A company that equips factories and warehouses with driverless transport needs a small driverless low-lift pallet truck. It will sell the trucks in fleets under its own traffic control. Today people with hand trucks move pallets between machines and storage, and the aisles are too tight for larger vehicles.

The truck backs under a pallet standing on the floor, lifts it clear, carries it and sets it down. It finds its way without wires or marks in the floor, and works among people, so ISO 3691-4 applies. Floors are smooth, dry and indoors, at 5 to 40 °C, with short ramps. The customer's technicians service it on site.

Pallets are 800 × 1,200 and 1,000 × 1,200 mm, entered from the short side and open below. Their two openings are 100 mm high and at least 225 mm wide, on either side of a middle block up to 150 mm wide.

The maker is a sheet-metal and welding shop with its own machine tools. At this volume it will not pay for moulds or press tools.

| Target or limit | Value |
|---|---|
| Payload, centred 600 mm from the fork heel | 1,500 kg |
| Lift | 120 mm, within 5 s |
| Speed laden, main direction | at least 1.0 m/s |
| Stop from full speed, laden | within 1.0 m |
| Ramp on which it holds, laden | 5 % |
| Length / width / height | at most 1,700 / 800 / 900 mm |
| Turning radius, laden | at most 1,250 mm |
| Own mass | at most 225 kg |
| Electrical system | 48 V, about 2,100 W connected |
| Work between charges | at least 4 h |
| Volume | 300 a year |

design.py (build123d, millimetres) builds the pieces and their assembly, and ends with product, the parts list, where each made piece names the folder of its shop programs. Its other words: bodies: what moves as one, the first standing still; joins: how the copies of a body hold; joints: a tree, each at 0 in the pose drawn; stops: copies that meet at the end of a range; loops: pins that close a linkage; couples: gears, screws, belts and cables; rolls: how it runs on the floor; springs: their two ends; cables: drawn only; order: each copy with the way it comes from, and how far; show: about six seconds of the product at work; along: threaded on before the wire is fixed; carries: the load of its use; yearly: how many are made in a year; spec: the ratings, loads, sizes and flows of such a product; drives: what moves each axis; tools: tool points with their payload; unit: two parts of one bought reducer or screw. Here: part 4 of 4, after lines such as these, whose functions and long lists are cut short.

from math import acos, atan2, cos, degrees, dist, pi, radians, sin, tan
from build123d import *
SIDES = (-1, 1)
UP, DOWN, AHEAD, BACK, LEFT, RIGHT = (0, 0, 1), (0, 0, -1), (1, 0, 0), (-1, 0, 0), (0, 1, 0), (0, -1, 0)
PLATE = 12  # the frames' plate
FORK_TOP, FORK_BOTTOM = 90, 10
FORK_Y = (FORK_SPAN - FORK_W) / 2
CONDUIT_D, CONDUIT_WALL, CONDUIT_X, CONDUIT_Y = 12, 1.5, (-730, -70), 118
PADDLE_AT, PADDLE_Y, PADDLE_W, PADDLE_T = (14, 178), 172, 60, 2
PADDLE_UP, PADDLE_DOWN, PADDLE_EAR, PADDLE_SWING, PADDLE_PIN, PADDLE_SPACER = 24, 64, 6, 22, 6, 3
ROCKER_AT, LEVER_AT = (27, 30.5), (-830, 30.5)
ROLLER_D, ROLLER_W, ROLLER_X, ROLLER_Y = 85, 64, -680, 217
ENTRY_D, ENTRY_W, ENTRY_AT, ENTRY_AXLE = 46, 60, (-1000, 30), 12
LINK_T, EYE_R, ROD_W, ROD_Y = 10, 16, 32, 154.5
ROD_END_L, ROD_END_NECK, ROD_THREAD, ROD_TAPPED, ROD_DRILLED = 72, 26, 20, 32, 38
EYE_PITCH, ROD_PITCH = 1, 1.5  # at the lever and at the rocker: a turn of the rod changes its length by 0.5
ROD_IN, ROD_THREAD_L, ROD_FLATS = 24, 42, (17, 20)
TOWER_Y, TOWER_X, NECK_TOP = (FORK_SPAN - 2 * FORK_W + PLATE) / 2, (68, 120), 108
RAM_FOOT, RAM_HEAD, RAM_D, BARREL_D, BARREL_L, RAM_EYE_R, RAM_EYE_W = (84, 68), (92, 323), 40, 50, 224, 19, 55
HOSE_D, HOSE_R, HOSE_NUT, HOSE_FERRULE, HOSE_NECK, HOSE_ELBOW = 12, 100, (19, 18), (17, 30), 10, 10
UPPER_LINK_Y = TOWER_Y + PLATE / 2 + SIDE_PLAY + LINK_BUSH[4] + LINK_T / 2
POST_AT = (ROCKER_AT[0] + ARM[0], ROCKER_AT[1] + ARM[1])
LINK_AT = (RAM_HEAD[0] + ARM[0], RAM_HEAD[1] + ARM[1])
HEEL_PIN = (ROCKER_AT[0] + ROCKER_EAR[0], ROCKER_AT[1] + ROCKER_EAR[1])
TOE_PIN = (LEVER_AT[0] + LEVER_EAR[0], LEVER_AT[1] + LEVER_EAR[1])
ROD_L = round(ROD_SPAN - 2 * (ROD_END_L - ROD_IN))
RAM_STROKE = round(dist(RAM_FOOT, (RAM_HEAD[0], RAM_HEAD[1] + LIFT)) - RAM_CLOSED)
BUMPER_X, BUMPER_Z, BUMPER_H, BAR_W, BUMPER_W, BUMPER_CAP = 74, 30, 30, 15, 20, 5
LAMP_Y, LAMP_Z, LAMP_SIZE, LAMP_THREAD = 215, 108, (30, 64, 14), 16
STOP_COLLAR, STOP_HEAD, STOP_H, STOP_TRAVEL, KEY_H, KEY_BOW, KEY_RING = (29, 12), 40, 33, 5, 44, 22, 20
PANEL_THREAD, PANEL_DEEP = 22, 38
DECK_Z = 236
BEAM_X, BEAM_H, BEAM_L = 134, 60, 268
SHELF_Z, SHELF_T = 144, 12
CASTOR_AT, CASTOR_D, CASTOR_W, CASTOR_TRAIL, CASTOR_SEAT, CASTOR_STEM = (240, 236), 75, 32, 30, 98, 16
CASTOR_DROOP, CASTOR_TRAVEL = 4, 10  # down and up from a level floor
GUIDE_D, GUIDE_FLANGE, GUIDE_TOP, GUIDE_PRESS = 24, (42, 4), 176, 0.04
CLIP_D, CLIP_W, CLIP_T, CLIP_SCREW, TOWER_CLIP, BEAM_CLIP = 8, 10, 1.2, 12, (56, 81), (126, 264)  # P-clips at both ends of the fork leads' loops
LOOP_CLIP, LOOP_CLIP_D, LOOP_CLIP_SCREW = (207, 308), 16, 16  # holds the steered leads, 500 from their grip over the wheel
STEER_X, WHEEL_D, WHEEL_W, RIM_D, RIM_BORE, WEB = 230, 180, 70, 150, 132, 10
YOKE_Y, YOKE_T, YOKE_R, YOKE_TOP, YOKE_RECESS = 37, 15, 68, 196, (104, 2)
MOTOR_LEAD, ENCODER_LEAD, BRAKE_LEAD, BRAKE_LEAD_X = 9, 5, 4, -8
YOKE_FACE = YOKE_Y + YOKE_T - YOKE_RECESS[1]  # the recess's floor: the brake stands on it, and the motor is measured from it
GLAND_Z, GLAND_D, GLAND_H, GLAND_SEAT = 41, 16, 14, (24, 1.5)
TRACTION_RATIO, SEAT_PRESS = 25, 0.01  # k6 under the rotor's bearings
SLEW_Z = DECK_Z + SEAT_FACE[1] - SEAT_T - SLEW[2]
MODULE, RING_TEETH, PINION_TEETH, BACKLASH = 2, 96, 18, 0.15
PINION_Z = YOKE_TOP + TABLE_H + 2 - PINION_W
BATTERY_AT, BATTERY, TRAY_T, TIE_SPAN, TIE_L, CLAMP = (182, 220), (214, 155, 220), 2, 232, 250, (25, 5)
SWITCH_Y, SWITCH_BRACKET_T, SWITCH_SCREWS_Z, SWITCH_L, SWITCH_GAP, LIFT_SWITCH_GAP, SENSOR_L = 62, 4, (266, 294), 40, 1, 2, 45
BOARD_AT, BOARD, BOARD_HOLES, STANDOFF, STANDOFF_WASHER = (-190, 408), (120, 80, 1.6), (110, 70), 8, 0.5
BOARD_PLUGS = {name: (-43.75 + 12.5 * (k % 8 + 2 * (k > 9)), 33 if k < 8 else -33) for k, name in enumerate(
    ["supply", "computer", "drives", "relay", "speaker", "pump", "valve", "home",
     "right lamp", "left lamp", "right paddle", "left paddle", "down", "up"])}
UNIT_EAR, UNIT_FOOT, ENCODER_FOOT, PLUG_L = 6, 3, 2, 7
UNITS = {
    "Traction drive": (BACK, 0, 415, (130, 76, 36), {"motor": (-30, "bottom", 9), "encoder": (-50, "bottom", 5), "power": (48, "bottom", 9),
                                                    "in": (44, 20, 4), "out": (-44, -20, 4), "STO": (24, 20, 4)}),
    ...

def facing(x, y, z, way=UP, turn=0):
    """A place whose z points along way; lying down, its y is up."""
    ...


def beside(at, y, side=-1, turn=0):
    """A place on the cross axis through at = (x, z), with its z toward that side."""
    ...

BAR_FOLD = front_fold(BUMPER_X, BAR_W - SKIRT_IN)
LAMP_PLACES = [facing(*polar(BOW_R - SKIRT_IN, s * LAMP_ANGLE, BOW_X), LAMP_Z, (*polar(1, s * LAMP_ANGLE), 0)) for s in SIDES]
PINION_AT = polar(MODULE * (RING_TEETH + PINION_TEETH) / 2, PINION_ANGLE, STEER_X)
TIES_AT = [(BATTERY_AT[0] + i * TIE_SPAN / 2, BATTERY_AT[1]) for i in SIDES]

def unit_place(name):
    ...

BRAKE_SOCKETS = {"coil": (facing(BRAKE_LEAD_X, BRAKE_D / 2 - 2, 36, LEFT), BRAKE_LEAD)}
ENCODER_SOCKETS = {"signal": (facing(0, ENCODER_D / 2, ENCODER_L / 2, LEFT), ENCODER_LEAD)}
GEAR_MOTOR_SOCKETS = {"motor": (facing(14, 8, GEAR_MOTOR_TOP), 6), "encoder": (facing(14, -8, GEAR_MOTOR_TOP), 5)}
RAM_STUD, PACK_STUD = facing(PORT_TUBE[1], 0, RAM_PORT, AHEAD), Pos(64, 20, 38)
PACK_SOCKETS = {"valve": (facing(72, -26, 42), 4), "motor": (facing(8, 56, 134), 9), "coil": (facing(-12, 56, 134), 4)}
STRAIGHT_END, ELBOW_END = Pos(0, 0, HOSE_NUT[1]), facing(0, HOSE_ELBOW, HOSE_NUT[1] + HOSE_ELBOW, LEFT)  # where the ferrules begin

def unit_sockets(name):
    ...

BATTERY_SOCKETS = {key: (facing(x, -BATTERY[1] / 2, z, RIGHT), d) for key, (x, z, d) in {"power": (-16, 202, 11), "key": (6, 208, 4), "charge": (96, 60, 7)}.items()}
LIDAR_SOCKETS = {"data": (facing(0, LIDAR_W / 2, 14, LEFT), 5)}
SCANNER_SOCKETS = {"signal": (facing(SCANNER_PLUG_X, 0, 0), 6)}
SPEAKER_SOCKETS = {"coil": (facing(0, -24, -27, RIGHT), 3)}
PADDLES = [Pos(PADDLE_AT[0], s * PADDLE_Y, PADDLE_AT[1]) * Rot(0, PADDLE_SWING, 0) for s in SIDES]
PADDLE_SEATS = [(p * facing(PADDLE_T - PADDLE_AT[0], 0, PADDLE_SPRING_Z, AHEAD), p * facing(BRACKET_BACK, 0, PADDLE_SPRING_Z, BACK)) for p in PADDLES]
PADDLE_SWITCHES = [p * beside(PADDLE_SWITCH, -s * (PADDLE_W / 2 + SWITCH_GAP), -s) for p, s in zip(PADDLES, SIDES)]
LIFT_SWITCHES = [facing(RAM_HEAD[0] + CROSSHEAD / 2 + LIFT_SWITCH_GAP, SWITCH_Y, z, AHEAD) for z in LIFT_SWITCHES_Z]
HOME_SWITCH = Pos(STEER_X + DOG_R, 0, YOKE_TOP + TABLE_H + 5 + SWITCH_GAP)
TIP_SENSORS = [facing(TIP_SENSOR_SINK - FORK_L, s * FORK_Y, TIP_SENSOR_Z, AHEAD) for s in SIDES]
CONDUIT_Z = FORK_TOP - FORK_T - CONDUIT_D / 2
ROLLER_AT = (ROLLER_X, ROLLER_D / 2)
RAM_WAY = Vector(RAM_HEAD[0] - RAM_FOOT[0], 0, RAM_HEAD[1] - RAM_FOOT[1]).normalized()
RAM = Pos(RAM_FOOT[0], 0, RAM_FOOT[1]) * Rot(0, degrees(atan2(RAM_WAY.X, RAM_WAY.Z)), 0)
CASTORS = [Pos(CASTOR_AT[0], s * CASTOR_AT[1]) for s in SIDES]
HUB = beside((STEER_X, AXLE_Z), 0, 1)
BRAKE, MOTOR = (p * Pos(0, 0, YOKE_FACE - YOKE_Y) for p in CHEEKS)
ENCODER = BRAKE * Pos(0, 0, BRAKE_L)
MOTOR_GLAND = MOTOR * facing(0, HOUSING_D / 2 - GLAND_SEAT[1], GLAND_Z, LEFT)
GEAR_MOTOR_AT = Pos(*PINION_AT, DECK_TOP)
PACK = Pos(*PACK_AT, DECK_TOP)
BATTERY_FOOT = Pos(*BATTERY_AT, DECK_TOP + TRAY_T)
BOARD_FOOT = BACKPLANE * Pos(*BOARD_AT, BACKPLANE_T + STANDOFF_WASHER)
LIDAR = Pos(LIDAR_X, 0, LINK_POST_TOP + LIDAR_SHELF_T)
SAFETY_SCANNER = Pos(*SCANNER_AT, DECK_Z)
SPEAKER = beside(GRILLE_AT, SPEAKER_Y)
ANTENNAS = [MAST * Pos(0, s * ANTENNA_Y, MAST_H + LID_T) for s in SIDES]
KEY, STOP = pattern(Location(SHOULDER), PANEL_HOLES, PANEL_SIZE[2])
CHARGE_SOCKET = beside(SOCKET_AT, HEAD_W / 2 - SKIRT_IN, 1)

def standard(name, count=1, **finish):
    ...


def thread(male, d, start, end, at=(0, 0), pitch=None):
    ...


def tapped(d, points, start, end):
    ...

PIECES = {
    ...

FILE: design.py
    "Rod guard nut": standard("CLINCH M6", 12), "Standoff washer": standard("ISO7089 M3", 4), "Clamp nut": standard("ISO7040 M6", 2),
    "Cover screw": standard("ISO7380 M8x16", 6, finish="zinc steel"), "Post screw": standard("ISO7380 M6x12", 3), "Tie rod": standard(f"ROD M6x{TIE_L}", 2),
    "Tie nut": standard("ISO4032 M6", 2), "Eye nut": standard("ISO4032 M10", 2),
    "Home switch nut": standard("ISO4035 M8x1"), "Lift switch nut": standard("ISO4035 M8x1", 2), "Paddle switch nut": standard("ISO4035 M8x1", 2),
    "Tip sensor nut": standard("ISO4035 M12x1", 2), "Lamp nut": standard("ISO4035 M16x1.5", 2),
}
PIECES["Deck"][1]["threads"] = tapped(6, TIES_AT, PLATE, 0)
PIECES["Pull rod"][1]["threads"] = [thread(True, ROD_THREAD, 0, ROD_THREAD_L, pitch=EYE_PITCH), thread(True, ROD_THREAD, ROD_L, ROD_L - ROD_THREAD_L, pitch=ROD_PITCH)]
for name, pitch in (("Rod eye", EYE_PITCH), ("Rod end", ROD_PITCH)):
    PIECES[name][1]["threads"] = [{"male": False, "d": ROD_THREAD, "pitch": pitch, "from": [-ROD_END_L, 0, 0], "to": [ROD_TAPPED - ROD_END_L, 0, 0]}]


def every(*names):
    return [f"{name}-{k + 1}" for name in names for k in range(PIECES[name][0])]


def half(side, *names):
    """The copies on one side."""
    return [copy for name in names for copy in every(name)[(side > 0) * PIECES[name][0] // 2:][:PIECES[name][0] // 2]]


def joined(how, one, other):
    """Each copy of one piece to the copy of the other that carries it."""
    a, b = every(one), every(other)
    return [[copy, b[k * len(b) // len(a)], how] for k, copy in enumerate(a)]


SIDE_NAMES = {-1: "right", 1: "left"}
FORK_PIECE = {-1: "Right fork-1", 1: "Left fork-1"}
ROLLER_RINGS = ("Roller inner ring", "Roller outer ring")
REDUCER_PARTS = ("Reducer spindle", "Reducer inner ring", "Reducer outer ring", "Reducer drum", "Reducer input")

BODIES = {
    "frame": ["Deck-1"],
    "steering": every("Turntable", "Slewing outer ring", "Outer ring screw", "Steering dog", "Yoke cheek", "Yoke screw", "Yoke dowel", "Lead guard", "Reducer spindle",
                      "Reducer inner ring", "Spindle screw", "Motor housing", "Traction stator", "Front bearing outer ring", "Rear bearing outer ring",
                      "Wave washer", "Motor screw", "Motor gland", "Brake", "Brake screw", "Traction encoder", "Encoder screw"),
    "pinion": every("Steering motor shaft", "Pinion", "Pinion washer", "Pinion screw"),
    "wheel": every("Reducer drum", "Reducer outer ring", "Wheel hub", "Drive tyre", "Wheel screw"),
    "rotor": every("Rotor shaft", "Traction rotor", "Rotor key", "Front bearing inner ring", "Rear bearing inner ring", "Reducer input", "Brake disc", "Encoder hub"),
    "barrel": every("Ram barrel", "Hose elbow"),
    "ram": every("Ram"),
    "rocker": every("Rocker shaft", "Rocker hub", "Rocker plate", "Rocker pin") + [c for s in SIDES for c in half(s, "Link pin")[:2] + half(s, "Link circlip")[:4]],
    "forks": every("Right fork", "Left fork", "Nose plate", "Nose band", "Carriage plate", "Carriage rim", "Tower", "Shaft lug", "Shaft boss", "Crosshead", "Head lug",
                   "Thrust pad", "Fork stiffener", "Conduit", "Pivot plate", "Rod guard", "Rod guard nut", "Tower clip", "Tower clip screw", "Paddle spacer",
                   "Pivot plate screw", "Rod guard screw", "Shaft bush", "Lifting eye", "Eye nut", "Sling label",
                   "Tip sensor", "Tip sensor nut", "Paddle bracket", "Paddle pin", "Paddle clip", "Paddle spring", "Paddle switch", "Paddle switch nut",
                   "Pivot shaft", "Entry axle", "Entry circlip", "Head pin", "Head circlip") + every("Spring stud")[1::2],
    "stop button": every("Stop button"),
    "key": every("Key", "Key ring", "Spare key"),
}
for s, side in SIDE_NAMES.items():
    BODIES |= {
        f"{side} link": half(s, "Upper link", "Upper link bush"),
        f"{side} rod": half(s, "Rod eye", "Eye lock nut", "Pull rod", "Rod lock nut", "Rod end", "Rod bush"),
        f"{side} lever": half(s, "Lever hub", "Lever ear", "Lever cheek", "Lever bush", "Roller axle", "Axle circlip", "Roller inner ring", "Bearing spacer", "Roller shim")
        + half(s, "Link pin")[2:] + half(s, "Link circlip")[4:],
        f"{side} roller": half(s, "Load roller", "Roller core", "Roller outer ring"),
        f"{side} entry roller": half(s, "Entry roller"),
        f"{side} paddle": half(s, "Paddle") + half(s, "Spring stud")[:1],
        f"{side} castor stem": half(s, "Castor stem", "Castor circlip"),
        f"{side} castor fork": half(s, "Castor fork"),
        f"{side} castor wheel": half(s, "Castor wheel"),
    }

# All screws but the six cover screws go in with medium thread locker. The toes of the welds round the rocker and lever hubs are ground.
# All laser-cut edges are broken 0.2 to 0.5 before welding and coating: small pieces are tumbled, and the large blanks are deburred by brush.
# Covers, laps, stiffeners and conduits are stitch-welded, and the weld nuts, cover pads and studs resistance-welded; all are listed as welds
JOINS = [
    *(join for pair in (
        ("Skirt", "Deck"), ("Pivot post", "Deck"), ("Hanger", "Deck"), ("Link post", "Deck"), ("Cross beam", "Deck"), ("Castor shelf", "Skirt"),
        ("Deck rib", "Deck"), ("Deck rib", "Cross beam"), ("Link post", "Cross beam"), ("Skirt nut", "Skirt"), ("Lap nut", "Side lap"), ("Fork stiffener", "Carriage plate"),
        ("Castor shelf", "Pivot post"), ("Bumper bar", "Skirt"), ("Right fork", "Carriage plate"), ("Left fork", "Carriage plate"), ("Nose band", "Nose plate"),
        ("Carriage rim", "Carriage plate"), ("Tower", "Carriage plate"), ("Shaft lug", "Carriage plate"), ("Shaft lug", "Carriage rim"), ("Tower", "Crosshead"),
        ("Head lug", "Crosshead"), ("Paddle bracket", "Carriage plate"), ("Rocker plate", "Rocker hub"),
        ("Lever ear", "Lever hub"), ("Lever cheek", "Lever hub"), ("Hood roof", "Hood wall"), ("Side lap", "Hood wall"), ("Roof lap", "Hood roof"),
        ("Front roof", "Front wall"), ("Post foot", "Guard post"), ("Lidar guard", "Guard post")) for join in joined("weld", *pair)),
    *([rest, wall, "weld"] for rest, wall in zip(every("Cover rest"), every("Hood wall", "Hood wall", "Front wall", "Front wall"))),
    *([pad, wall, "weld"] for pad, wall in zip(every("Cover pad"), every("Skirt") * 4 + every("Side lap"))),
    *([copy, FORK_PIECE[s], "weld"] for s in SIDES for copy in half(s, "Nose plate", "Nose band", "Thrust pad", "Fork stiffener", "Conduit")),
    *([*pair, "weld"] for s in SIDES for pair in zip(half(s, "Spring stud", "Shaft boss"), half(s, "Paddle", "Paddle bracket", "Tower", "Shaft lug"))),
    *(join for pair in (
        ("Post bush", "Pivot post"), ("Castor guide", "Castor shelf"), ("Drive tyre", "Wheel hub"), ("Yoke dowel", "Yoke cheek"), ("Rocker pin", "Rocker hub"),
        ("Front bearing inner ring", "Rotor shaft"), ("Rear bearing inner ring", "Rotor shaft"), ("Rod guard nut", "Rod guard"), ("Speaker nut", "Speaker bracket"),
        ("Encoder hub", "Reducer input"),  # the hub's own clamp ring grips the shaft
        ("Upper link bush", "Upper link"), ("Lever bush", "Lever hub"), ("Roller outer ring", "Roller core"), ("Load roller", "Roller core")) for join in joined("press", *pair)),
    *([*pair, "press"] for s in SIDES for pair in zip(half(s, "Shaft bush", "Rod bush"), half(s, "Shaft boss", "Rod eye", "Rod eye", "Rod end", "Rod end"))),
    *(join for pair in (("Traction stator", "Motor housing"), ("Traction rotor", "Rotor shaft"), ("Bumper edge", "Bumper bar")) for join in joined("glue", *pair)),
    *([copy, FORK_PIECE[s], "glue"] for s in SIDES for copy in half(s, "Sling label")),
    *joined("snap", "Deck grommet", "Deck"), *joined("snap", "Roof grommet", "Hood roof"),
    *joined("linked", "Key ring", "Key"), *joined("linked", "Spare key", "Key ring"),
]


def point(place, z=0):
    return [round(v, 3) for v in (place * Pos(0, 0, z)).position]


def way(place, sense=1):
    return [round(sense * v, 5) for v in place.z_axis.direction]


def hinge(name, on, moves, at, axis=LEFT, **more):
    return {"name": name, "type": "hinge", "on": on, "moves": moves, "at": list(at), "axis": list(axis), **more}


def slide(name, on, moves, at, axis, travel, back=0, **more):
    return {**hinge(name, on, moves, at, axis, **more), "type": "slide", "range": [-back, travel]}


def across(at, y=0):
    return [at[0], y, at[1]]


JOINTS = [
    hinge("steer", "frame", "steering", (STEER_X, 0, SLEW_Z), UP, range=[-90, 90]),
    hinge("pinion", "frame", "pinion", (*PINION_AT, PINION_Z), UP),
    hinge("traction", "steering", "wheel", point(HUB)),
    hinge("rotor", "steering", "rotor", point(HUB)),
    hinge("barrel", "frame", "barrel", across(RAM_FOOT)),
    slide("lift", "barrel", "ram", across(RAM_HEAD), RAM_WAY, RAM_STROKE),
    hinge("rocker", "frame", "rocker", across(POST_AT)),
    hinge("heel", "rocker", "forks", across(ROCKER_AT)),
    slide("stop button", "frame", "stop button", point(STOP), way(STOP, -1), STOP_TRAVEL, holds_by=["Stop button-1", "Stop switch-1"]),
    hinge("key", "frame", "key", point(KEY), way(KEY), range=[0, 90], holds_by=["Key-1", "Key switch-1"]),
]
LOOPS = [{"between": ["ram", "forks"], "at": across(RAM_HEAD), "axis": list(LEFT)}]
STOPS = [{"joint": "lift", "at": at, "between": ["Ram-1", "Ram barrel-1"]} for at in (0, RAM_STROKE)]
STOPS += [{"joint": "stop button", "at": at, "between": ["Stop button-1", "Stop switch-1"]} for at in (0, STOP_TRAVEL)]
SPRINGS = []
for (s, side), castor, seats in zip(SIDE_NAMES.items(), CASTORS, PADDLE_SEATS):
    JOINTS += [
        hinge(f"{side} link", "frame", f"{side} link", across(LINK_AT, s * UPPER_LINK_Y)),
        hinge(f"{side} rod", "rocker", f"{side} rod", across(HEEL_PIN, s * ROD_Y)),
        hinge(f"{side} lever", "forks", f"{side} lever", across(LEVER_AT, s * FORK_Y)),
        hinge(f"{side} roller", f"{side} lever", f"{side} roller", across(ROLLER_AT, s * ROLLER_Y)),
        hinge(f"{side} entry roller", "forks", f"{side} entry roller", across(ENTRY_AT, s * FORK_Y)),
        hinge(f"{side} paddle", "forks", f"{side} paddle", across(PADDLE_AT, s * PADDLE_Y), RIGHT, range=[0, PADDLE_SWING]),
        slide(f"{side} castor spring", "frame", f"{side} castor stem", point(castor, SHELF_Z), UP, CASTOR_TRAVEL, CASTOR_DROOP),  # it droops where the floor falls away
        hinge(f"{side} castor swivel", f"{side} castor stem", f"{side} castor fork", point(castor, CASTOR_SEAT), UP),
        hinge(f"{side} castor wheel", f"{side} castor fork", f"{side} castor wheel", point(castor * Pos(-CASTOR_TRAIL, 0, CASTOR_D / 2))),
    ]
    LOOPS += [{"between": [f"{side} link", "forks"], "at": across(RAM_HEAD, s * UPPER_LINK_Y), "axis": list(LEFT)},
              {"between": [f"{side} rod", f"{side} lever"], "at": across(TOE_PIN, s * ROD_Y), "axis": list(LEFT)}]
    STOPS += [{"joint": f"{side} paddle", "at": at, "between": half(s, "Paddle", "Paddle bracket")} for at in (0, PADDLE_SWING)]
    STOPS += [{"joint": f"{side} castor spring", "at": at, "between": half(s, part, "Castor guide")} for at, part in ((-CASTOR_DROOP, "Castor circlip"), (CASTOR_TRAVEL, "Castor stem"))]
    SPRINGS += [{"copy": half(s, "Paddle spring")[0], "from": [f"{side} paddle", point(seats[0])], "to": ["forks", point(seats[1])]},
                {"copy": half(s, "Castor spring")[0], "from": [f"{side} castor stem", point(castor, CASTOR_SEAT)], "to": ["frame", point(castor, SHELF_Z - GUIDE_FLANGE[1])]}]


# Order of assembly

def put(copies, side=None, travel=30):
    """One step; copies is a piece's name, a group's or a list of copies."""
    if isinstance(copies, str):
        copies = every(copies) if copies in PIECES else [copies]
    return {"put": copies, **({"from": list(side), "travel": travel} if side else {})}


def from_both_sides(copies, travel=15):
    return [put(copies[::2], RIGHT, travel), put(copies[1::2], LEFT, travel)]


def group(name, *steps):
    return {"group": name, "steps": list(steps)}


def linkage_steps(s):
    """One side's lever, roller, rod and rocker, built on the bench."""
    side, outward, inward = SIDE_NAMES[s], (0, s, 0), (0, -s, 0)
    mine = lambda *names: half(s, *names)
    pins, clips = mine("Link pin"), mine("Link circlip")
    return [
        group(f"{side} roller", put(mine("Roller core")), put(mine("Load roller"), LEFT, 70), put(mine(*ROLLER_RINGS)[::2], RIGHT), put(mine("Bearing spacer"), LEFT, 60),
              put(mine(*ROLLER_RINGS)[1::2], LEFT)),
        group(f"{side} rod", put(mine("Pull rod")), put(mine("Eye lock nut"), BACK, 35), put(mine("Rod eye"), BACK), put(mine("Rod lock nut"), AHEAD, 35),
              put(mine("Rod end"), AHEAD), *from_both_sides(mine("Rod bush"), 20)),
        group(f"{side} rocker", put(mine("Rocker hub")), *(put([plate], inward, 80) for plate in mine("Rocker plate")[::-1])),
        group(f"{side} linkage", put(mine("Lever hub")), put(mine("Lever cheek")[:1], inward, 80), put(mine("Lever cheek")[1:], outward), put(mine("Lever ear"), inward, 50),
              *from_both_sides(mine("Lever bush"), 30), put(f"@{side} roller", DOWN, 80), put(mine("Roller shim"), DOWN, 40), put(mine("Roller axle"), outward, 110),
              *from_both_sides(mine("Axle circlip"), 5), put(f"@{side} rod", UP, 60), put(pins[2:], inward, 65), *from_both_sides(clips[4:], 5),
              put(f"@{side} rocker", DOWN, 100), put(pins[1:2], inward, 65), *from_both_sides(clips[2:4], 5),
              put(mine("Pivot shaft"), outward, 170), put(mine("Pivot plate")[:1], inward), put(mine("Entry axle"), outward), put(mine("Entry roller"), outward, 120),
              *from_both_sides(mine("Entry circlip"), 5), put(mine("Pivot plate")[1:], outward)),
    ]


PADDLE_OUT, PANEL_UP = way(PADDLE_SEATS[0][1]), way(KEY)
ORDER = [
    # Drive frame and castors
    group("skirt", put("Skirt"), put(every("Skirt nut")[::2], LEFT, 10), put(every("Skirt nut")[1::2], RIGHT, 10), *from_both_sides(every("Cover pad")[:4])),
    put("Deck"), put(every("Pivot post", "Hanger"), DOWN), put("Cross beam", UP), put(every("Link post", "Deck rib"), UP), put("@skirt", DOWN, 260), put("Castor shelf", DOWN, 150),
    put("Bumper bar", AHEAD, 320), put("Steering stop", DOWN), put("Deck grommet", UP), put("Beam clip", BACK), put("Beam clip screw", BACK),
    *from_both_sides(every("Post bush"), 20), put("Castor guide", DOWN, 40), put("Castor spring", DOWN, 45),
    *(put(half(s, "Castor stem", "Castor fork", "Castor wheel"), DOWN, 190) for s in SIDES), put("Castor circlip", UP, 6),
    *(step for lamp, nut, place in zip(every("Warning lamp"), every("Lamp nut"), LAMP_PLACES) for step in (put([lamp], way(place)), put([nut], way(place, -1), 14))),
    put("Charging socket", LEFT, 50), put("Socket nut", RIGHT, 45),
    # Drive unit
    group("wheel", put("Wheel hub"), put("Drive tyre", RIGHT, 80)),
    group("rotor", put("Rotor shaft"), put("Traction rotor", LEFT, 45), put(every("Rear bearing inner ring", "Rear bearing outer ring"), LEFT),
          put(every("Front bearing inner ring", "Front bearing outer ring"), RIGHT, 40), put("Rotor key", BACK, 10)),
    group("stator", put("Motor housing"), put("Traction stator", RIGHT, 40), put("Motor gland", UP), put("Wave washer", RIGHT, 55)),
    group("drive unit", put(every(*REDUCER_PARTS)), put("@wheel", RIGHT, 150), put("Wheel screw", RIGHT), *from_both_sides(every("Yoke cheek"), 80),
          put(half(-1, "Spindle screw"), RIGHT), put(half(1, "Spindle screw"), LEFT), put("@rotor", LEFT, 50), put("@stator", LEFT, 60), put("Motor screw", LEFT),
          put(every("Brake", "Brake disc"), RIGHT, 70), put("Brake screw", RIGHT, 65), put(every("Traction encoder", "Encoder hub"), RIGHT), put("Encoder screw", RIGHT),
          put("Yoke dowel", UP), put("Lead guard", UP)),
    group("turntable", put("Turntable"), put(every("Slewing inner ring", "Slewing outer ring"), UP), put("Outer ring screw", UP), put("Steering dog", UP), put("Bearing seat", UP)),
    put("@turntable", DOWN, 260), put("Inner ring screw", UP, 35), put("Home switch", UP), put("Home switch nut", UP),
    put(every("Safety scanner", "Scanner window"), DOWN, 240), put("Scanner screw", UP),
    put(every("Ram barrel", "Ram"), BACK, 110), put("Foot pin", RIGHT, 88), *from_both_sides(every("Foot circlip"), 5),
    # Fork frame
    *linkage_steps(-1), *linkage_steps(1),
    *(group(f"{side} {name.lower()}", put(half(s, name)), put([stud], [sense * v for v in PADDLE_OUT], 12))
      for s, side in SIDE_NAMES.items() for name, stud, sense in zip(("Paddle", "Paddle bracket"), half(s, "Spring stud"), (-1, 1))),
    *(group(f"{side} rod guard", put(half(s, "Rod guard")), put(half(s, "Rod guard nut")[::2], LEFT, 10), put(half(s, "Rod guard nut")[1::2], RIGHT, 10))
      for s, side in SIDE_NAMES.items()),
    group("fork frame", put("Carriage plate"), put("Carriage rim", AHEAD), put(every("Tower", "Shaft lug"), AHEAD, 50), put("Crosshead", UP, 60), put("Head lug", DOWN),
          put(every("Right fork", "Left fork"), BACK), put("Nose plate", BACK), put("Nose band", BACK, 130), put(every("Thrust pad", "Fork stiffener", "Conduit"), DOWN, 80),
          *(put(f"@{side} paddle bracket", AHEAD, 45) for side in SIDE_NAMES.values()),
          *(put(every(name)[picked], side, 25) for name in ("Shaft boss", "Shaft bush") for picked, side in ((slice(0, 4, 3), RIGHT), (slice(1, 3), LEFT))),
          *from_both_sides(every("Tower clip")), *from_both_sides(every("Tower clip screw")),
          *(put(f"@{side} linkage", DOWN, 120) for side in SIDE_NAMES.values()), *from_both_sides(every("Pivot plate screw")),
          put("Rocker shaft", LEFT, 550), put("Rocker pin", DOWN, 45), *(put(f"@{side} rod guard", DOWN) for side in SIDE_NAMES.values()),
          *from_both_sides(every("Rod guard screw")),
          put("Tip sensor", BACK, 50), put("Tip sensor nut", AHEAD, 42), put("Lifting eye", UP), put("Paddle spring", PADDLE_OUT, 35),
          *({"put": half(s, "Eye nut"), "path": [[0, 0, -15], [0, -40 * s, 0], [110, 0, 0]]} for s in SIDES),
          *(step for s, side in SIDE_NAMES.items() for step in (
              put(f"@{side} paddle", BACK, 50), put(half(s, "Paddle spacer"), way(PADDLES[0]), 31), put(half(s, "Paddle pin"), (0, -s, 0), 80),
              put(half(s, "Paddle switch"), (0, -s, 0), 70), put(half(s, "Paddle switch nut"), (0, -s, 0), 70))),
          put("Paddle clip", way(PADDLES[0], -1), 10)),
    put("@fork frame", BACK, 200),
    *(step for s, side in SIDE_NAMES.items() for step in (
        group(f"{side} post pin", put(half(s, "Link pin")[:1]), put([half(s, "Link circlip")[s > 0]], (0, s, 0), 5)),
        {"put": [f"@{side} post pin"], "path": [[0, 62 * s, 0], [-25, 0, 0], [0, 0, -110]]}, put([half(s, "Link circlip")[s < 0]], (0, -s, 0), 5),
        group(f"{side} upper link", put(half(s, "Upper link")), put(half(s, "Upper link bush"), (0, -s, 0), 15)),
        put(f"@{side} upper link", (0, s, 0)), put(half(s, "Upper pin"), (0, s, 0)))),
    put("Head pin", RIGHT, 260), *from_both_sides(every("Upper circlip", "Head circlip"), 5),
    # Electrics and hydraulics
    put("Loop clip", RIGHT), put("Loop clip screw", RIGHT),
    put("Switch bracket", AHEAD), put("Switch bracket screw", AHEAD, 20), put("Lift switch", AHEAD, 35), put("Lift switch nut", AHEAD, 15),
    put("Power pack", UP, 150), put("Power pack screw", UP, 65), put("Hose end", UP, 12), put("Hose elbow", way(RAM * RAM_STUD), 12),
    group("backplane", put("Backplane"), *(step for k, (name, (side, *_)) in enumerate(UNITS.items()) for step in (put(name, side), put(every("Unit screw")[2 * k:2 * k + 2], side))),
          put("Standoff washer", AHEAD), put("Standoff", AHEAD), put("IO board", AHEAD), put("Board screw", AHEAD)),
    put("@backplane", AHEAD, 160), put("Backplane screw", AHEAD),
    group("steering motor", put(every("Steering motor", "Steering motor shaft")), put("Pinion", DOWN), put("Pinion washer", DOWN), put("Pinion screw", DOWN)),
    put("@steering motor", UP, 60), put("Steering motor screw", UP), put("Pinion guard", DOWN, 240), put("Pinion guard screw", DOWN),
    put("@drive unit", DOWN, 220), put("Yoke screw", DOWN),
    group("lidar", put("Lidar shelf"), put(every("Lidar", "Lidar window", "Lidar cap"), UP), put("Lidar screw", DOWN)),
    put("@lidar", UP), put("Shelf screw", UP),
    put("Battery tray", UP), put("Tie rod", UP), put("Tie nut", UP, 240), put("Battery", UP, 240), put("Battery clamp", UP), put("Clamp nut", UP),
    group("speaker bracket", put("Speaker bracket"), put("Speaker nut", LEFT, 10)),
    put("@speaker bracket", UP), put("Speaker bracket screw", UP), put("Speaker", RIGHT, 40), put("Speaker screw", RIGHT),
    # Covers
    group("guard", put("Guard post"), put("Post foot", DOWN), put("Lidar guard", UP), *(put(half(s, "Antenna base", "Antenna"), UP) for s in SIDES)),
    group("hood", put("Hood wall"), put("Hood roof", UP), put("Side lap", AHEAD), put(every("Cover rest")[:2], AHEAD), put(every("Lap nut")[:1], LEFT), put(every("Lap nut")[1:], RIGHT),
          *from_both_sides(every("Cover pad")[4:]), put("Roof lap", DOWN), put("Roof grommet", UP), put("@guard", UP), put("Post screw", DOWN),
          put("Control panel", PANEL_UP), put(every("Stop switch", "Stop button"), PANEL_UP, 50), put(every("Key switch", "Key"), PANEL_UP, 50),
          put("Panel nut", way(KEY, -1), 45), put("Spare key", RIGHT), {"put": ["Key ring-1"], "in_place": "threaded"}),
    put("@hood", UP, 460), *from_both_sides(every("Cover screw")[:4], 20),
    group("front cover", put("Front wall"), put("Front roof", UP), put(every("Cover rest")[2:], BACK)), put("@front cover", AHEAD, 150), *from_both_sides(every("Cover screw")[4:], 20),
    put("Bumper edge", AHEAD, 330), *from_both_sides(every("Sling label")),
]


# Cables

def socket_ends(unit_name, place, sockets):
    return {f"{unit_name} {key}": place * at * Pos(0, 0, PLUG_L) for key, (at, _) in sockets.items()}


LOOP_X, LOOP_FOOT_X = TOWER_X[1] - 4, TOWER_X[0] + 2  # the fork leads cross the lift in a loop beside each tower
LOOP_SIDE = {"tip": -CLIP_D / 4, "paddle": CLIP_D / 4}  # side by side in the clips
CLIP_OFF = CLIP_D / 2 + CLIP_T
LOOP_FOOT_Y = TOWER_Y + PLATE / 2 + CLIP_OFF
LOOP_CLIP_Y, LOOP_TOP = TOWER_Y - PLATE / 2 - CLIP_T - LOOP_CLIP_D / 2, 464  # the steered leads twist in a loop that ends at this clip
STEERED = {  # diameter, plug, y in the steering bore, and place in the loop's bundle
    "Motor": (MOTOR_LEAD, MOTOR_GLAND * Pos(0, 0, GLAND_H), 2, (3.4, 0)),
    "Encoder signal": (ENCODER_LEAD, ENCODER * ENCODER_SOCKETS["signal"][0] * Pos(0, 0, PLUG_L), -12, (-4, 2.6)),
    "Brake coil": (BRAKE_LEAD, BRAKE * BRAKE_SOCKETS["coil"][0] * Pos(0, 0, PLUG_L), -4, (-4.2, -2.4)),
}
ENDS = {  # where leads end; each place points along its lead
    **{end: place for name in UNITS for end, place in socket_ends(name, unit_place(name), unit_sockets(name)).items()},
    **socket_ends("Battery", BATTERY_FOOT, BATTERY_SOCKETS), **socket_ends("Pack", PACK, PACK_SOCKETS),
    **socket_ends("Scanner", SAFETY_SCANNER, SCANNER_SOCKETS),
    **socket_ends("Steering", GEAR_MOTOR_AT, GEAR_MOTOR_SOCKETS), **socket_ends("Lidar", LIDAR, LIDAR_SOCKETS), **socket_ends("Speaker", SPEAKER, SPEAKER_SOCKETS),
    **{name: facing(LOOP_CLIP[0] + x, LOOP_CLIP_Y + y, LOOP_CLIP[1] - CLIP_W / 2, DOWN) for name, (*_, (x, y)) in STEERED.items()},
    **{f"Board {key}": BOARD_FOOT * Pos(*at, STANDOFF + BOARD[2]) for key, at in BOARD_PLUGS.items()},
    **{name: place * facing(0, 0, -PANEL_DEEP - PLUG_L, DOWN) for name, place in (
        ("Stop", STOP), ("Key", KEY * Pos(0, 2.5)), ("Key tow", KEY * Pos(0, -2.5)), ("Charge", CHARGE_SOCKET))},
    **{name: place * Pos(0, 0, SWITCH_L) for name, place in zip(("Home", "Down", "Up"), (HOME_SWITCH, *LIFT_SWITCHES))},
    **{f"{side} lamp": place * facing(0, 0, -LAMP_THREAD, DOWN) for side, place in zip(SIDE_NAMES.values(), LAMP_PLACES)},
    **{f"{side} antenna": place * facing(0, 0, -12, DOWN) for side, place in zip(SIDE_NAMES.values(), ANTENNAS)},
    **{f"{side} {key}": Pos(BEAM_X - PLATE / 2 - CLIP_OFF, s * (BEAM_CLIP[0] + y), BEAM_CLIP[1] + CLIP_W / 2)
       for s, side in SIDE_NAMES.items() for key, y in LOOP_SIDE.items()},
    "Bumper": beside((BUMPER_X + 16, BUMPER_Z), BAR_FOLD[0][1], 1),
}


def run(body, d, *points, radius=None):
    """A cable's way along straights between these points, each corner rounded to 3.2 diameters, or to this radius."""
    points = [Vector(p) for p in points]
    ways = [(b - a).normalized() for a, b in zip(points, points[1:])]
    through = [(points[0], ways[0])]
    for corner, before, after in zip(points[1:], ways, ways[1:]):
        angle, r = radians(before.get_angle(after)), radius or 3.2 * d
        inward, start = (after - before * cos(angle)).normalized(), corner - before * r * tan(angle / 2)
        steps = 1 + int(angle / 0.55)
        for a in (angle * k / steps for k in range(steps + 1)):
            through.append((start + before * r * sin(a) + inward * r * (1 - cos(a)), before * cos(a) + inward * sin(a)))
    through.append((points[-1], ways[-1]))
    return [[body, [round(v, 2) for v in at], [round(v, 4) for v in heading]] for at, heading in through]


def cable(d, *runs, finish="black rubber"):
    return {"d": d, "finish": finish, "through": [at for part in runs for at in part]}


def route(d, start, leave, corners, end, arrive):
    """On the frame: so far straight out of each end, and these corners between."""
    return run("frame", d, point(ENDS[start]), point(ENDS[start], leave), *corners, point(ENDS[end], arrive), point(ENDS[end]))

def hose():
    """One arch over the right upper link, straight for 1.5 diameters out of each ferrule; the ram's half swings with the barrel."""
    pack, ram = (end * Pos(0, 0, HOSE_FERRULE[1]) for end in (PACK * PACK_STUD * STRAIGHT_END, RAM * RAM_STUD * ELBOW_END))
    rise = 1.5 * HOSE_D + HOSE_R
    through = run("frame", HOSE_D, point(pack), point(pack, rise), point(ram, rise + point(pack)[2] - point(ram)[2]), point(ram), radius=HOSE_R)
    return cable(HOSE_D, through[:-3], [["barrel", *at[1:]] for at in through[-3:]])


def steered_lead(d, plug, bore_y, bundle):
    """Through the lead guard, up the steering bore, and over the loop into the clip."""
    (x, y, _), over, (dx, dy) = point(plug), YOKE_TOP - d / 2, bundle
    rise = [(x, y, over)] if y > 0 else [(x, y, over - 12), (x, -YOKE_FACE - 12, over)]  # under the pinion guard
    up, down = (LOOP_CLIP[0] + dx, 4 - dy), (LOOP_CLIP[0] + dx, LOOP_CLIP_Y + dy)
    return (run("steering", d, point(plug), *rise, (x, bore_y, over), (x, bore_y, over + 3.5 * d))
            + run("frame", d, (*up, 340), (*up, LOOP_TOP + dy), (*down, LOOP_TOP + dy), (*down, LOOP_CLIP[1] + CLIP_W / 2)))


def tip_lead(s):
    sensor, y, foot = TIP_SENSORS[s > 0], s * CONDUIT_Y, (s * LOOP_FOOT_Y, TOWER_CLIP[1] + LOOP_SIDE["tip"])
    return run("forks", 4, point(sensor, SENSOR_L), point(sensor, SENSOR_L + 25), (ENTRY_AT[0], y, CONDUIT_Z), (15, y, CONDUIT_Z), (40, *foot), (LOOP_FOOT_X, *foot))


def paddle_lead(s):
    y, low = s * LOOP_FOOT_Y, TOWER_CLIP[1] + LOOP_SIDE["paddle"]
    x, turn, z = point(PADDLE_SWITCHES[s > 0], SWITCH_L + 14)
    return run("forks", 4, point(PADDLE_SWITCHES[s > 0], SWITCH_L), (x, turn, z), (x, turn, z - 30), (x, y, z - 30), (x, y, low), (LOOP_FOOT_X, y, low))


def loop_head(start):
    """Up through the deck into the clip on the cross beam."""
    x, y, z = point(ENDS[start])
    return [["frame", [LOOP_X, y, DECK_Z - 4], list(UP)], ["frame", [x, y, z - CLIP_W], list(UP)]]


ROUTES = [  # diameter, start, straight out of it, corners, end, straight out of it
    (9, "Motor", 30, [], "Traction drive motor", 97),
    (5, "Encoder signal", 18, [(208, 64, 285)], "Traction drive encoder", 5),
    (4, "Brake coil", 12, [(202, -33, 272), (315, -143, 268)], "Safety relay brake", 14),
    (6, "Scanner signal", 17, [(342, -91, 322)], "Safety relay scanner", 15),
    (4, "Safety relay traction STO", 15, [(305, -106, 464), (205, -39, 464)], "Traction drive STO", 14),
    (4, "Safety relay steering STO", 13, [(341, -89, 309)], "Steering drive STO", 15),
    (4, "Safety relay mirror", 14, [(315, -219, 273), (195, -218, 273)], "Main contactor mirror", 14),
    (4, "Key tow", 10, [(302, -274, 363)], "Safety relay key", 17),
    (11, "Battery power", 3, [(156, 10, 464), (141, -137, 465)], "Fuse block battery", 31),
    (7, "Fuse block feed", 13, [(184, -223, 370), (184, -223, 340)], "Main contactor feed", 13),
    (7, "Fuse block return", 15, [(184, -239, 376)], "Main contactor return", 26),
    (9, "Fuse block traction", 21, [(179, -167, 395), (178, -141, 327), (204, -72, 326)], "Traction drive power", 17),
    (9, "Fuse block pump", 62, [], "Pack motor", 24),
    (6, "Fuse block steering", 21, [(195, -96, 458), (317, -1, 459)], "Steering drive power", 22),
    (5, "Fuse block converter", 19, [(194, -183, 351)], "DC converter power", 18),
    (7, "Charge", 24, [(149, 249, 162), (302, 248, 222), (306, 244, 264), (306, 112, 275)], "Battery charge", 24),
    (4, "Key", 14, [(146, -110, 474)], "Battery key", 5),
    (6, "Steering drive motor", 23, [(326, 3, 453), (320, -9, 466)], "Steering motor", 22),
    (5, "Steering drive encoder", 40, [(344, 0, 462), (343, -84, 464)], "Steering encoder", 17),
    (4, "Traction drive out", 14, [(190, 114, 329), (280, 137, 336)], "Steering drive bus", 27),
    (4, "Board drives", 24, [(302, -126, 460), (205, -53, 465)], "Traction drive in", 14),
    (4, "DC converter board", 27, [(203, -171, 462), (292, -221, 463)], "Board supply", 14),
    (4, "DC converter computer", 20, [(259, -119, 460), (334, -35, 436)], "Computer power", 17),
    (4, "DC converter relay", 14, [(215, -156, 275), (315, -172, 274)], "Safety relay power", 14),
    (4, "Board computer", 51, [(331, -57, 439)], "Computer bus", 17),
    (5, "Lidar data", 19, [(334, 71, 497), (336, -3, 497)], "Computer lidar", 19),
    (3, "right antenna", 5, [(178, 8, 479), (328, 31, 454)], "Computer right antenna", 11),
    (3, "left antenna", 79, [(171, 7, 529), (171, 6, 508), (172, 57, 507), (328, 60, 507)], "Computer left antenna", 13),
    (4, "Stop", 9, [(315, -275, 362)], "Safety relay stop", 14),
    (4, "Bumper", 36, [(158, -277, 156), (301, -249, 231), (315, -242, 269)], "Safety relay bumper", 15),
    (4, "Safety relay coil", 14, [(315, -236, 272), (195, -238, 273)], "Main contactor coil", 14),
    (4, "Safety relay board", 24, [(331, -168, 412)], "Board relay", 14),
    (3, "Board speaker", 20, [(298, -185, 387), (299, -280, 385), (299, -282, 316)], "Speaker coil", 13),
    (4, "Board pump", 17, [(293, -192, 458), (132, -192, 457)], "Pack coil", 40),
    (4, "Board valve", 15, [(302, -196, 457), (212, -197, 458), (212, -197, 313), (212, -259, 313)], "Pack valve", 16),
    (3, "Home", 9, [(290, -54, 314), (290, -56, 439)], "Board home", 13),
    (3, "Down", 10, [(189, -37, 448), (191, -111, 461), (290, -149, 456)], "Board down", 13),
    (3, "Up", 33, [(188, -145, 503), (291, -147, 504)], "Board up", 15),
    (3, "right lamp", 12, [(304, -250, 144)], "Board right lamp", 26),
    (3, "left lamp", 13, [(308, 247, 145), (310, 247, 267), (342, -87, 288)], "Board left lamp", 19),
    (4, "right tip", 20, [(315, -141, 269)], "Safety relay right tip", 14),
    (4, "left tip", 20, [(188, 100, 287), (195, -126, 274), (320, -167, 275)], "Safety relay left tip", 18),
    (4, "right paddle", 28, [(273, -127, 272), (292, -130, 357)], "Board right paddle", 14),
    (4, "left paddle", 27, [(153, 92, 297), (162, -113, 283), (274, -121, 273), (292, -126, 363)], "Board left paddle", 14),
]
MOVING_RUNS = {f"{side} {key}": lead(s) + loop_head(f"{side} {key}") for s, side in SIDE_NAMES.items() for key, lead in (("tip", tip_lead), ("paddle", paddle_lead))}
MOVING_RUNS |= {name: steered_lead(*lead) for name, lead in STEERED.items()}
CABLES = [cable(d, MOVING_RUNS.get(start, []), route(d, start, *rest)) for d, start, *rest in ROUTES] + [hose()]

product = {
    "name": "Driverless pallet truck",
    "yearly": 300,
    "pieces": {name: entry for name, (_, entry) in PIECES.items()},
    "bodies": BODIES,
    "joins": JOINS,
    "joints": JOINTS,
    "loops": LOOPS,
    "stops": STOPS,
    "springs": SPRINGS,
    "couples": [
        {"follows": "pinion", "drive": "steer", "ratio": -RING_TEETH / PINION_TEETH, "between": ["Pinion-1", "Turntable-1"]},
        {"follows": "rotor", "drive": "traction", "ratio": -TRACTION_RATIO, "between": ["Reducer input-1", "Reducer drum-1"], "unit": True},
    ],
    "drives": [
        {"joint": "traction", "by": ["Traction stator-1", "Traction rotor-1"], "rated": 75, "peak": 200, "speed": 720, "brake": True},
        {"joint": "steer", "by": ["Steering motor-1", "Steering motor shaft-1"], "rated": 120, "peak": 240, "speed": 84},
        {"joint": "lift", "by": ["Ram barrel-1", "Ram-1"], "rated": 20000, "peak": 22000, "speed": 35},  # 160 bar; the relief valve opens at 175, and the regulator lowers at 46 mm/s
    ],
    "tools": [{"on": "Right fork-1", "at": [-600, 0, FORK_TOP], "payload_kg": 1500}],
    "rolls": {"along": list(AHEAD), "driven_by": "traction", "wheels": [["traction", "Drive tyre-1"]] + [
        [f"{side} {joint}", *half(s, wheel)] for s, side in SIDE_NAMES.items() for joint, wheel in (("roller", "Load roller"), ("castor wheel", "Castor wheel"))]},
    "carries": [{"on": ["Right fork-1", "Left fork-1"], "newtons": 14700}],
    # 48 V, battery, 60 A: "Battery power" to the fuse block; the key wakes the battery ("Key"), and "Charge" comes from the socket.
    # 48 V switched by the main contactor ("Fuse block feed" and "return"), which precharges first: traction drive 40 A, pump 30 A, steering drive 15 A.
    # 24 V, DC converter on the 10 A fuse ahead of the contactor, 6 A: computer 1.3 A with the lidar, IO board 0.5 A, and safety relay 2.8 A
    # with brake, contactor coil, safety scanner, fork-tip sensors, pump relay and valve.
    # 5 V, 0.5 A and 3.3 V, 0.2 A are made on the IO board; each servo drive gives its encoder 5 V, 0.2 A.
    # Traction motor, 25 A, 65 A peak: traction drive, "Motor". Its encoder: "Encoder signal".
    # Brake, 24 V 1.05 A: a two-channel output of the safety relay, "Brake coil"; no drive can hold it open.
    # Steering motor, 6 A, 12 A peak: steering drive, "Steering drive motor". Its encoder: "Steering drive encoder".
    # Pump motor, 25 A: "Fuse block pump" through the pack's start relay. That relay and the lowering valve: IO board, "Board pump", "Board valve",
    # both fed through an output of the safety relay ("Safety relay board").
    # Lamps and speaker: IO board outputs, "right lamp", "left lamp", "Board speaker".
    # Home, lift and paddle switches: IO board inputs, "Home", "Down", "Up", "right paddle", "left paddle".
    # Lidar: computer, supply and Ethernet in "Lidar data". CAN runs from the computer over the IO board and traction drive to the steering drive.
    # Safety relay inputs: stop button ("Stop"), bumper ("Bumper"), safety scanner ("Scanner signal"), fork-tip sensors ("right tip", "left tip"), and the
    # encoder's pulses, which the traction drive passes back in its STO lead. Any trip takes the torque off both drives ("Safety relay traction STO",
    # "Safety relay steering STO"), sets the brake and drops the contactor ("Safety relay coil"); it resets only if the mirror contact has closed ("Safety relay mirror").
    # Drive end first, 1.13 m/s: laden, the brake's 2200 N stop the truck in 0.7 m with all delays, and the scanner's field reaches 1.2 m.
    # Forks first, the relay trips over 0.3 m/s: the truck stops in 0.12 m, and the tip sensors reach 0.3 m. The drive ramps at 0.4 m/s2, within the tyre's grip.
    # The key's third position ("Key tow") opens the brake with the drives cut, whatever has tripped, so that the truck can be pushed.
    # The last cable is the hydraulic hose between its two ends
    # The ties that hold the leads to deck, posts and backplane are left out
    "cables": CABLES,
    "order": ORDER,
    "show": [
        {"move": {"traction": -300}, "seconds": 1.2},
        {"move": {"right paddle": PADDLE_SWING, "left paddle": PADDLE_SWING}, "seconds": 0.3},
        {"move": {"lift": RAM_STROKE}, "seconds": 1.5},
        {"move": {"traction": 200}, "seconds": 1.5},
        {"move": {"steer": 80}, "seconds": 0.8},
        {"move": {"steer": 0}, "seconds": 0.6},
        {"move": {"lift": 0}, "seconds": 1.2},
        {"move": {"traction": 400, "right paddle": 0, "left paddle": 0}, "seconds": 0.8},
    ],
    "spec": {"grams": 200000, "volts": 48, "watts": 2100},
}
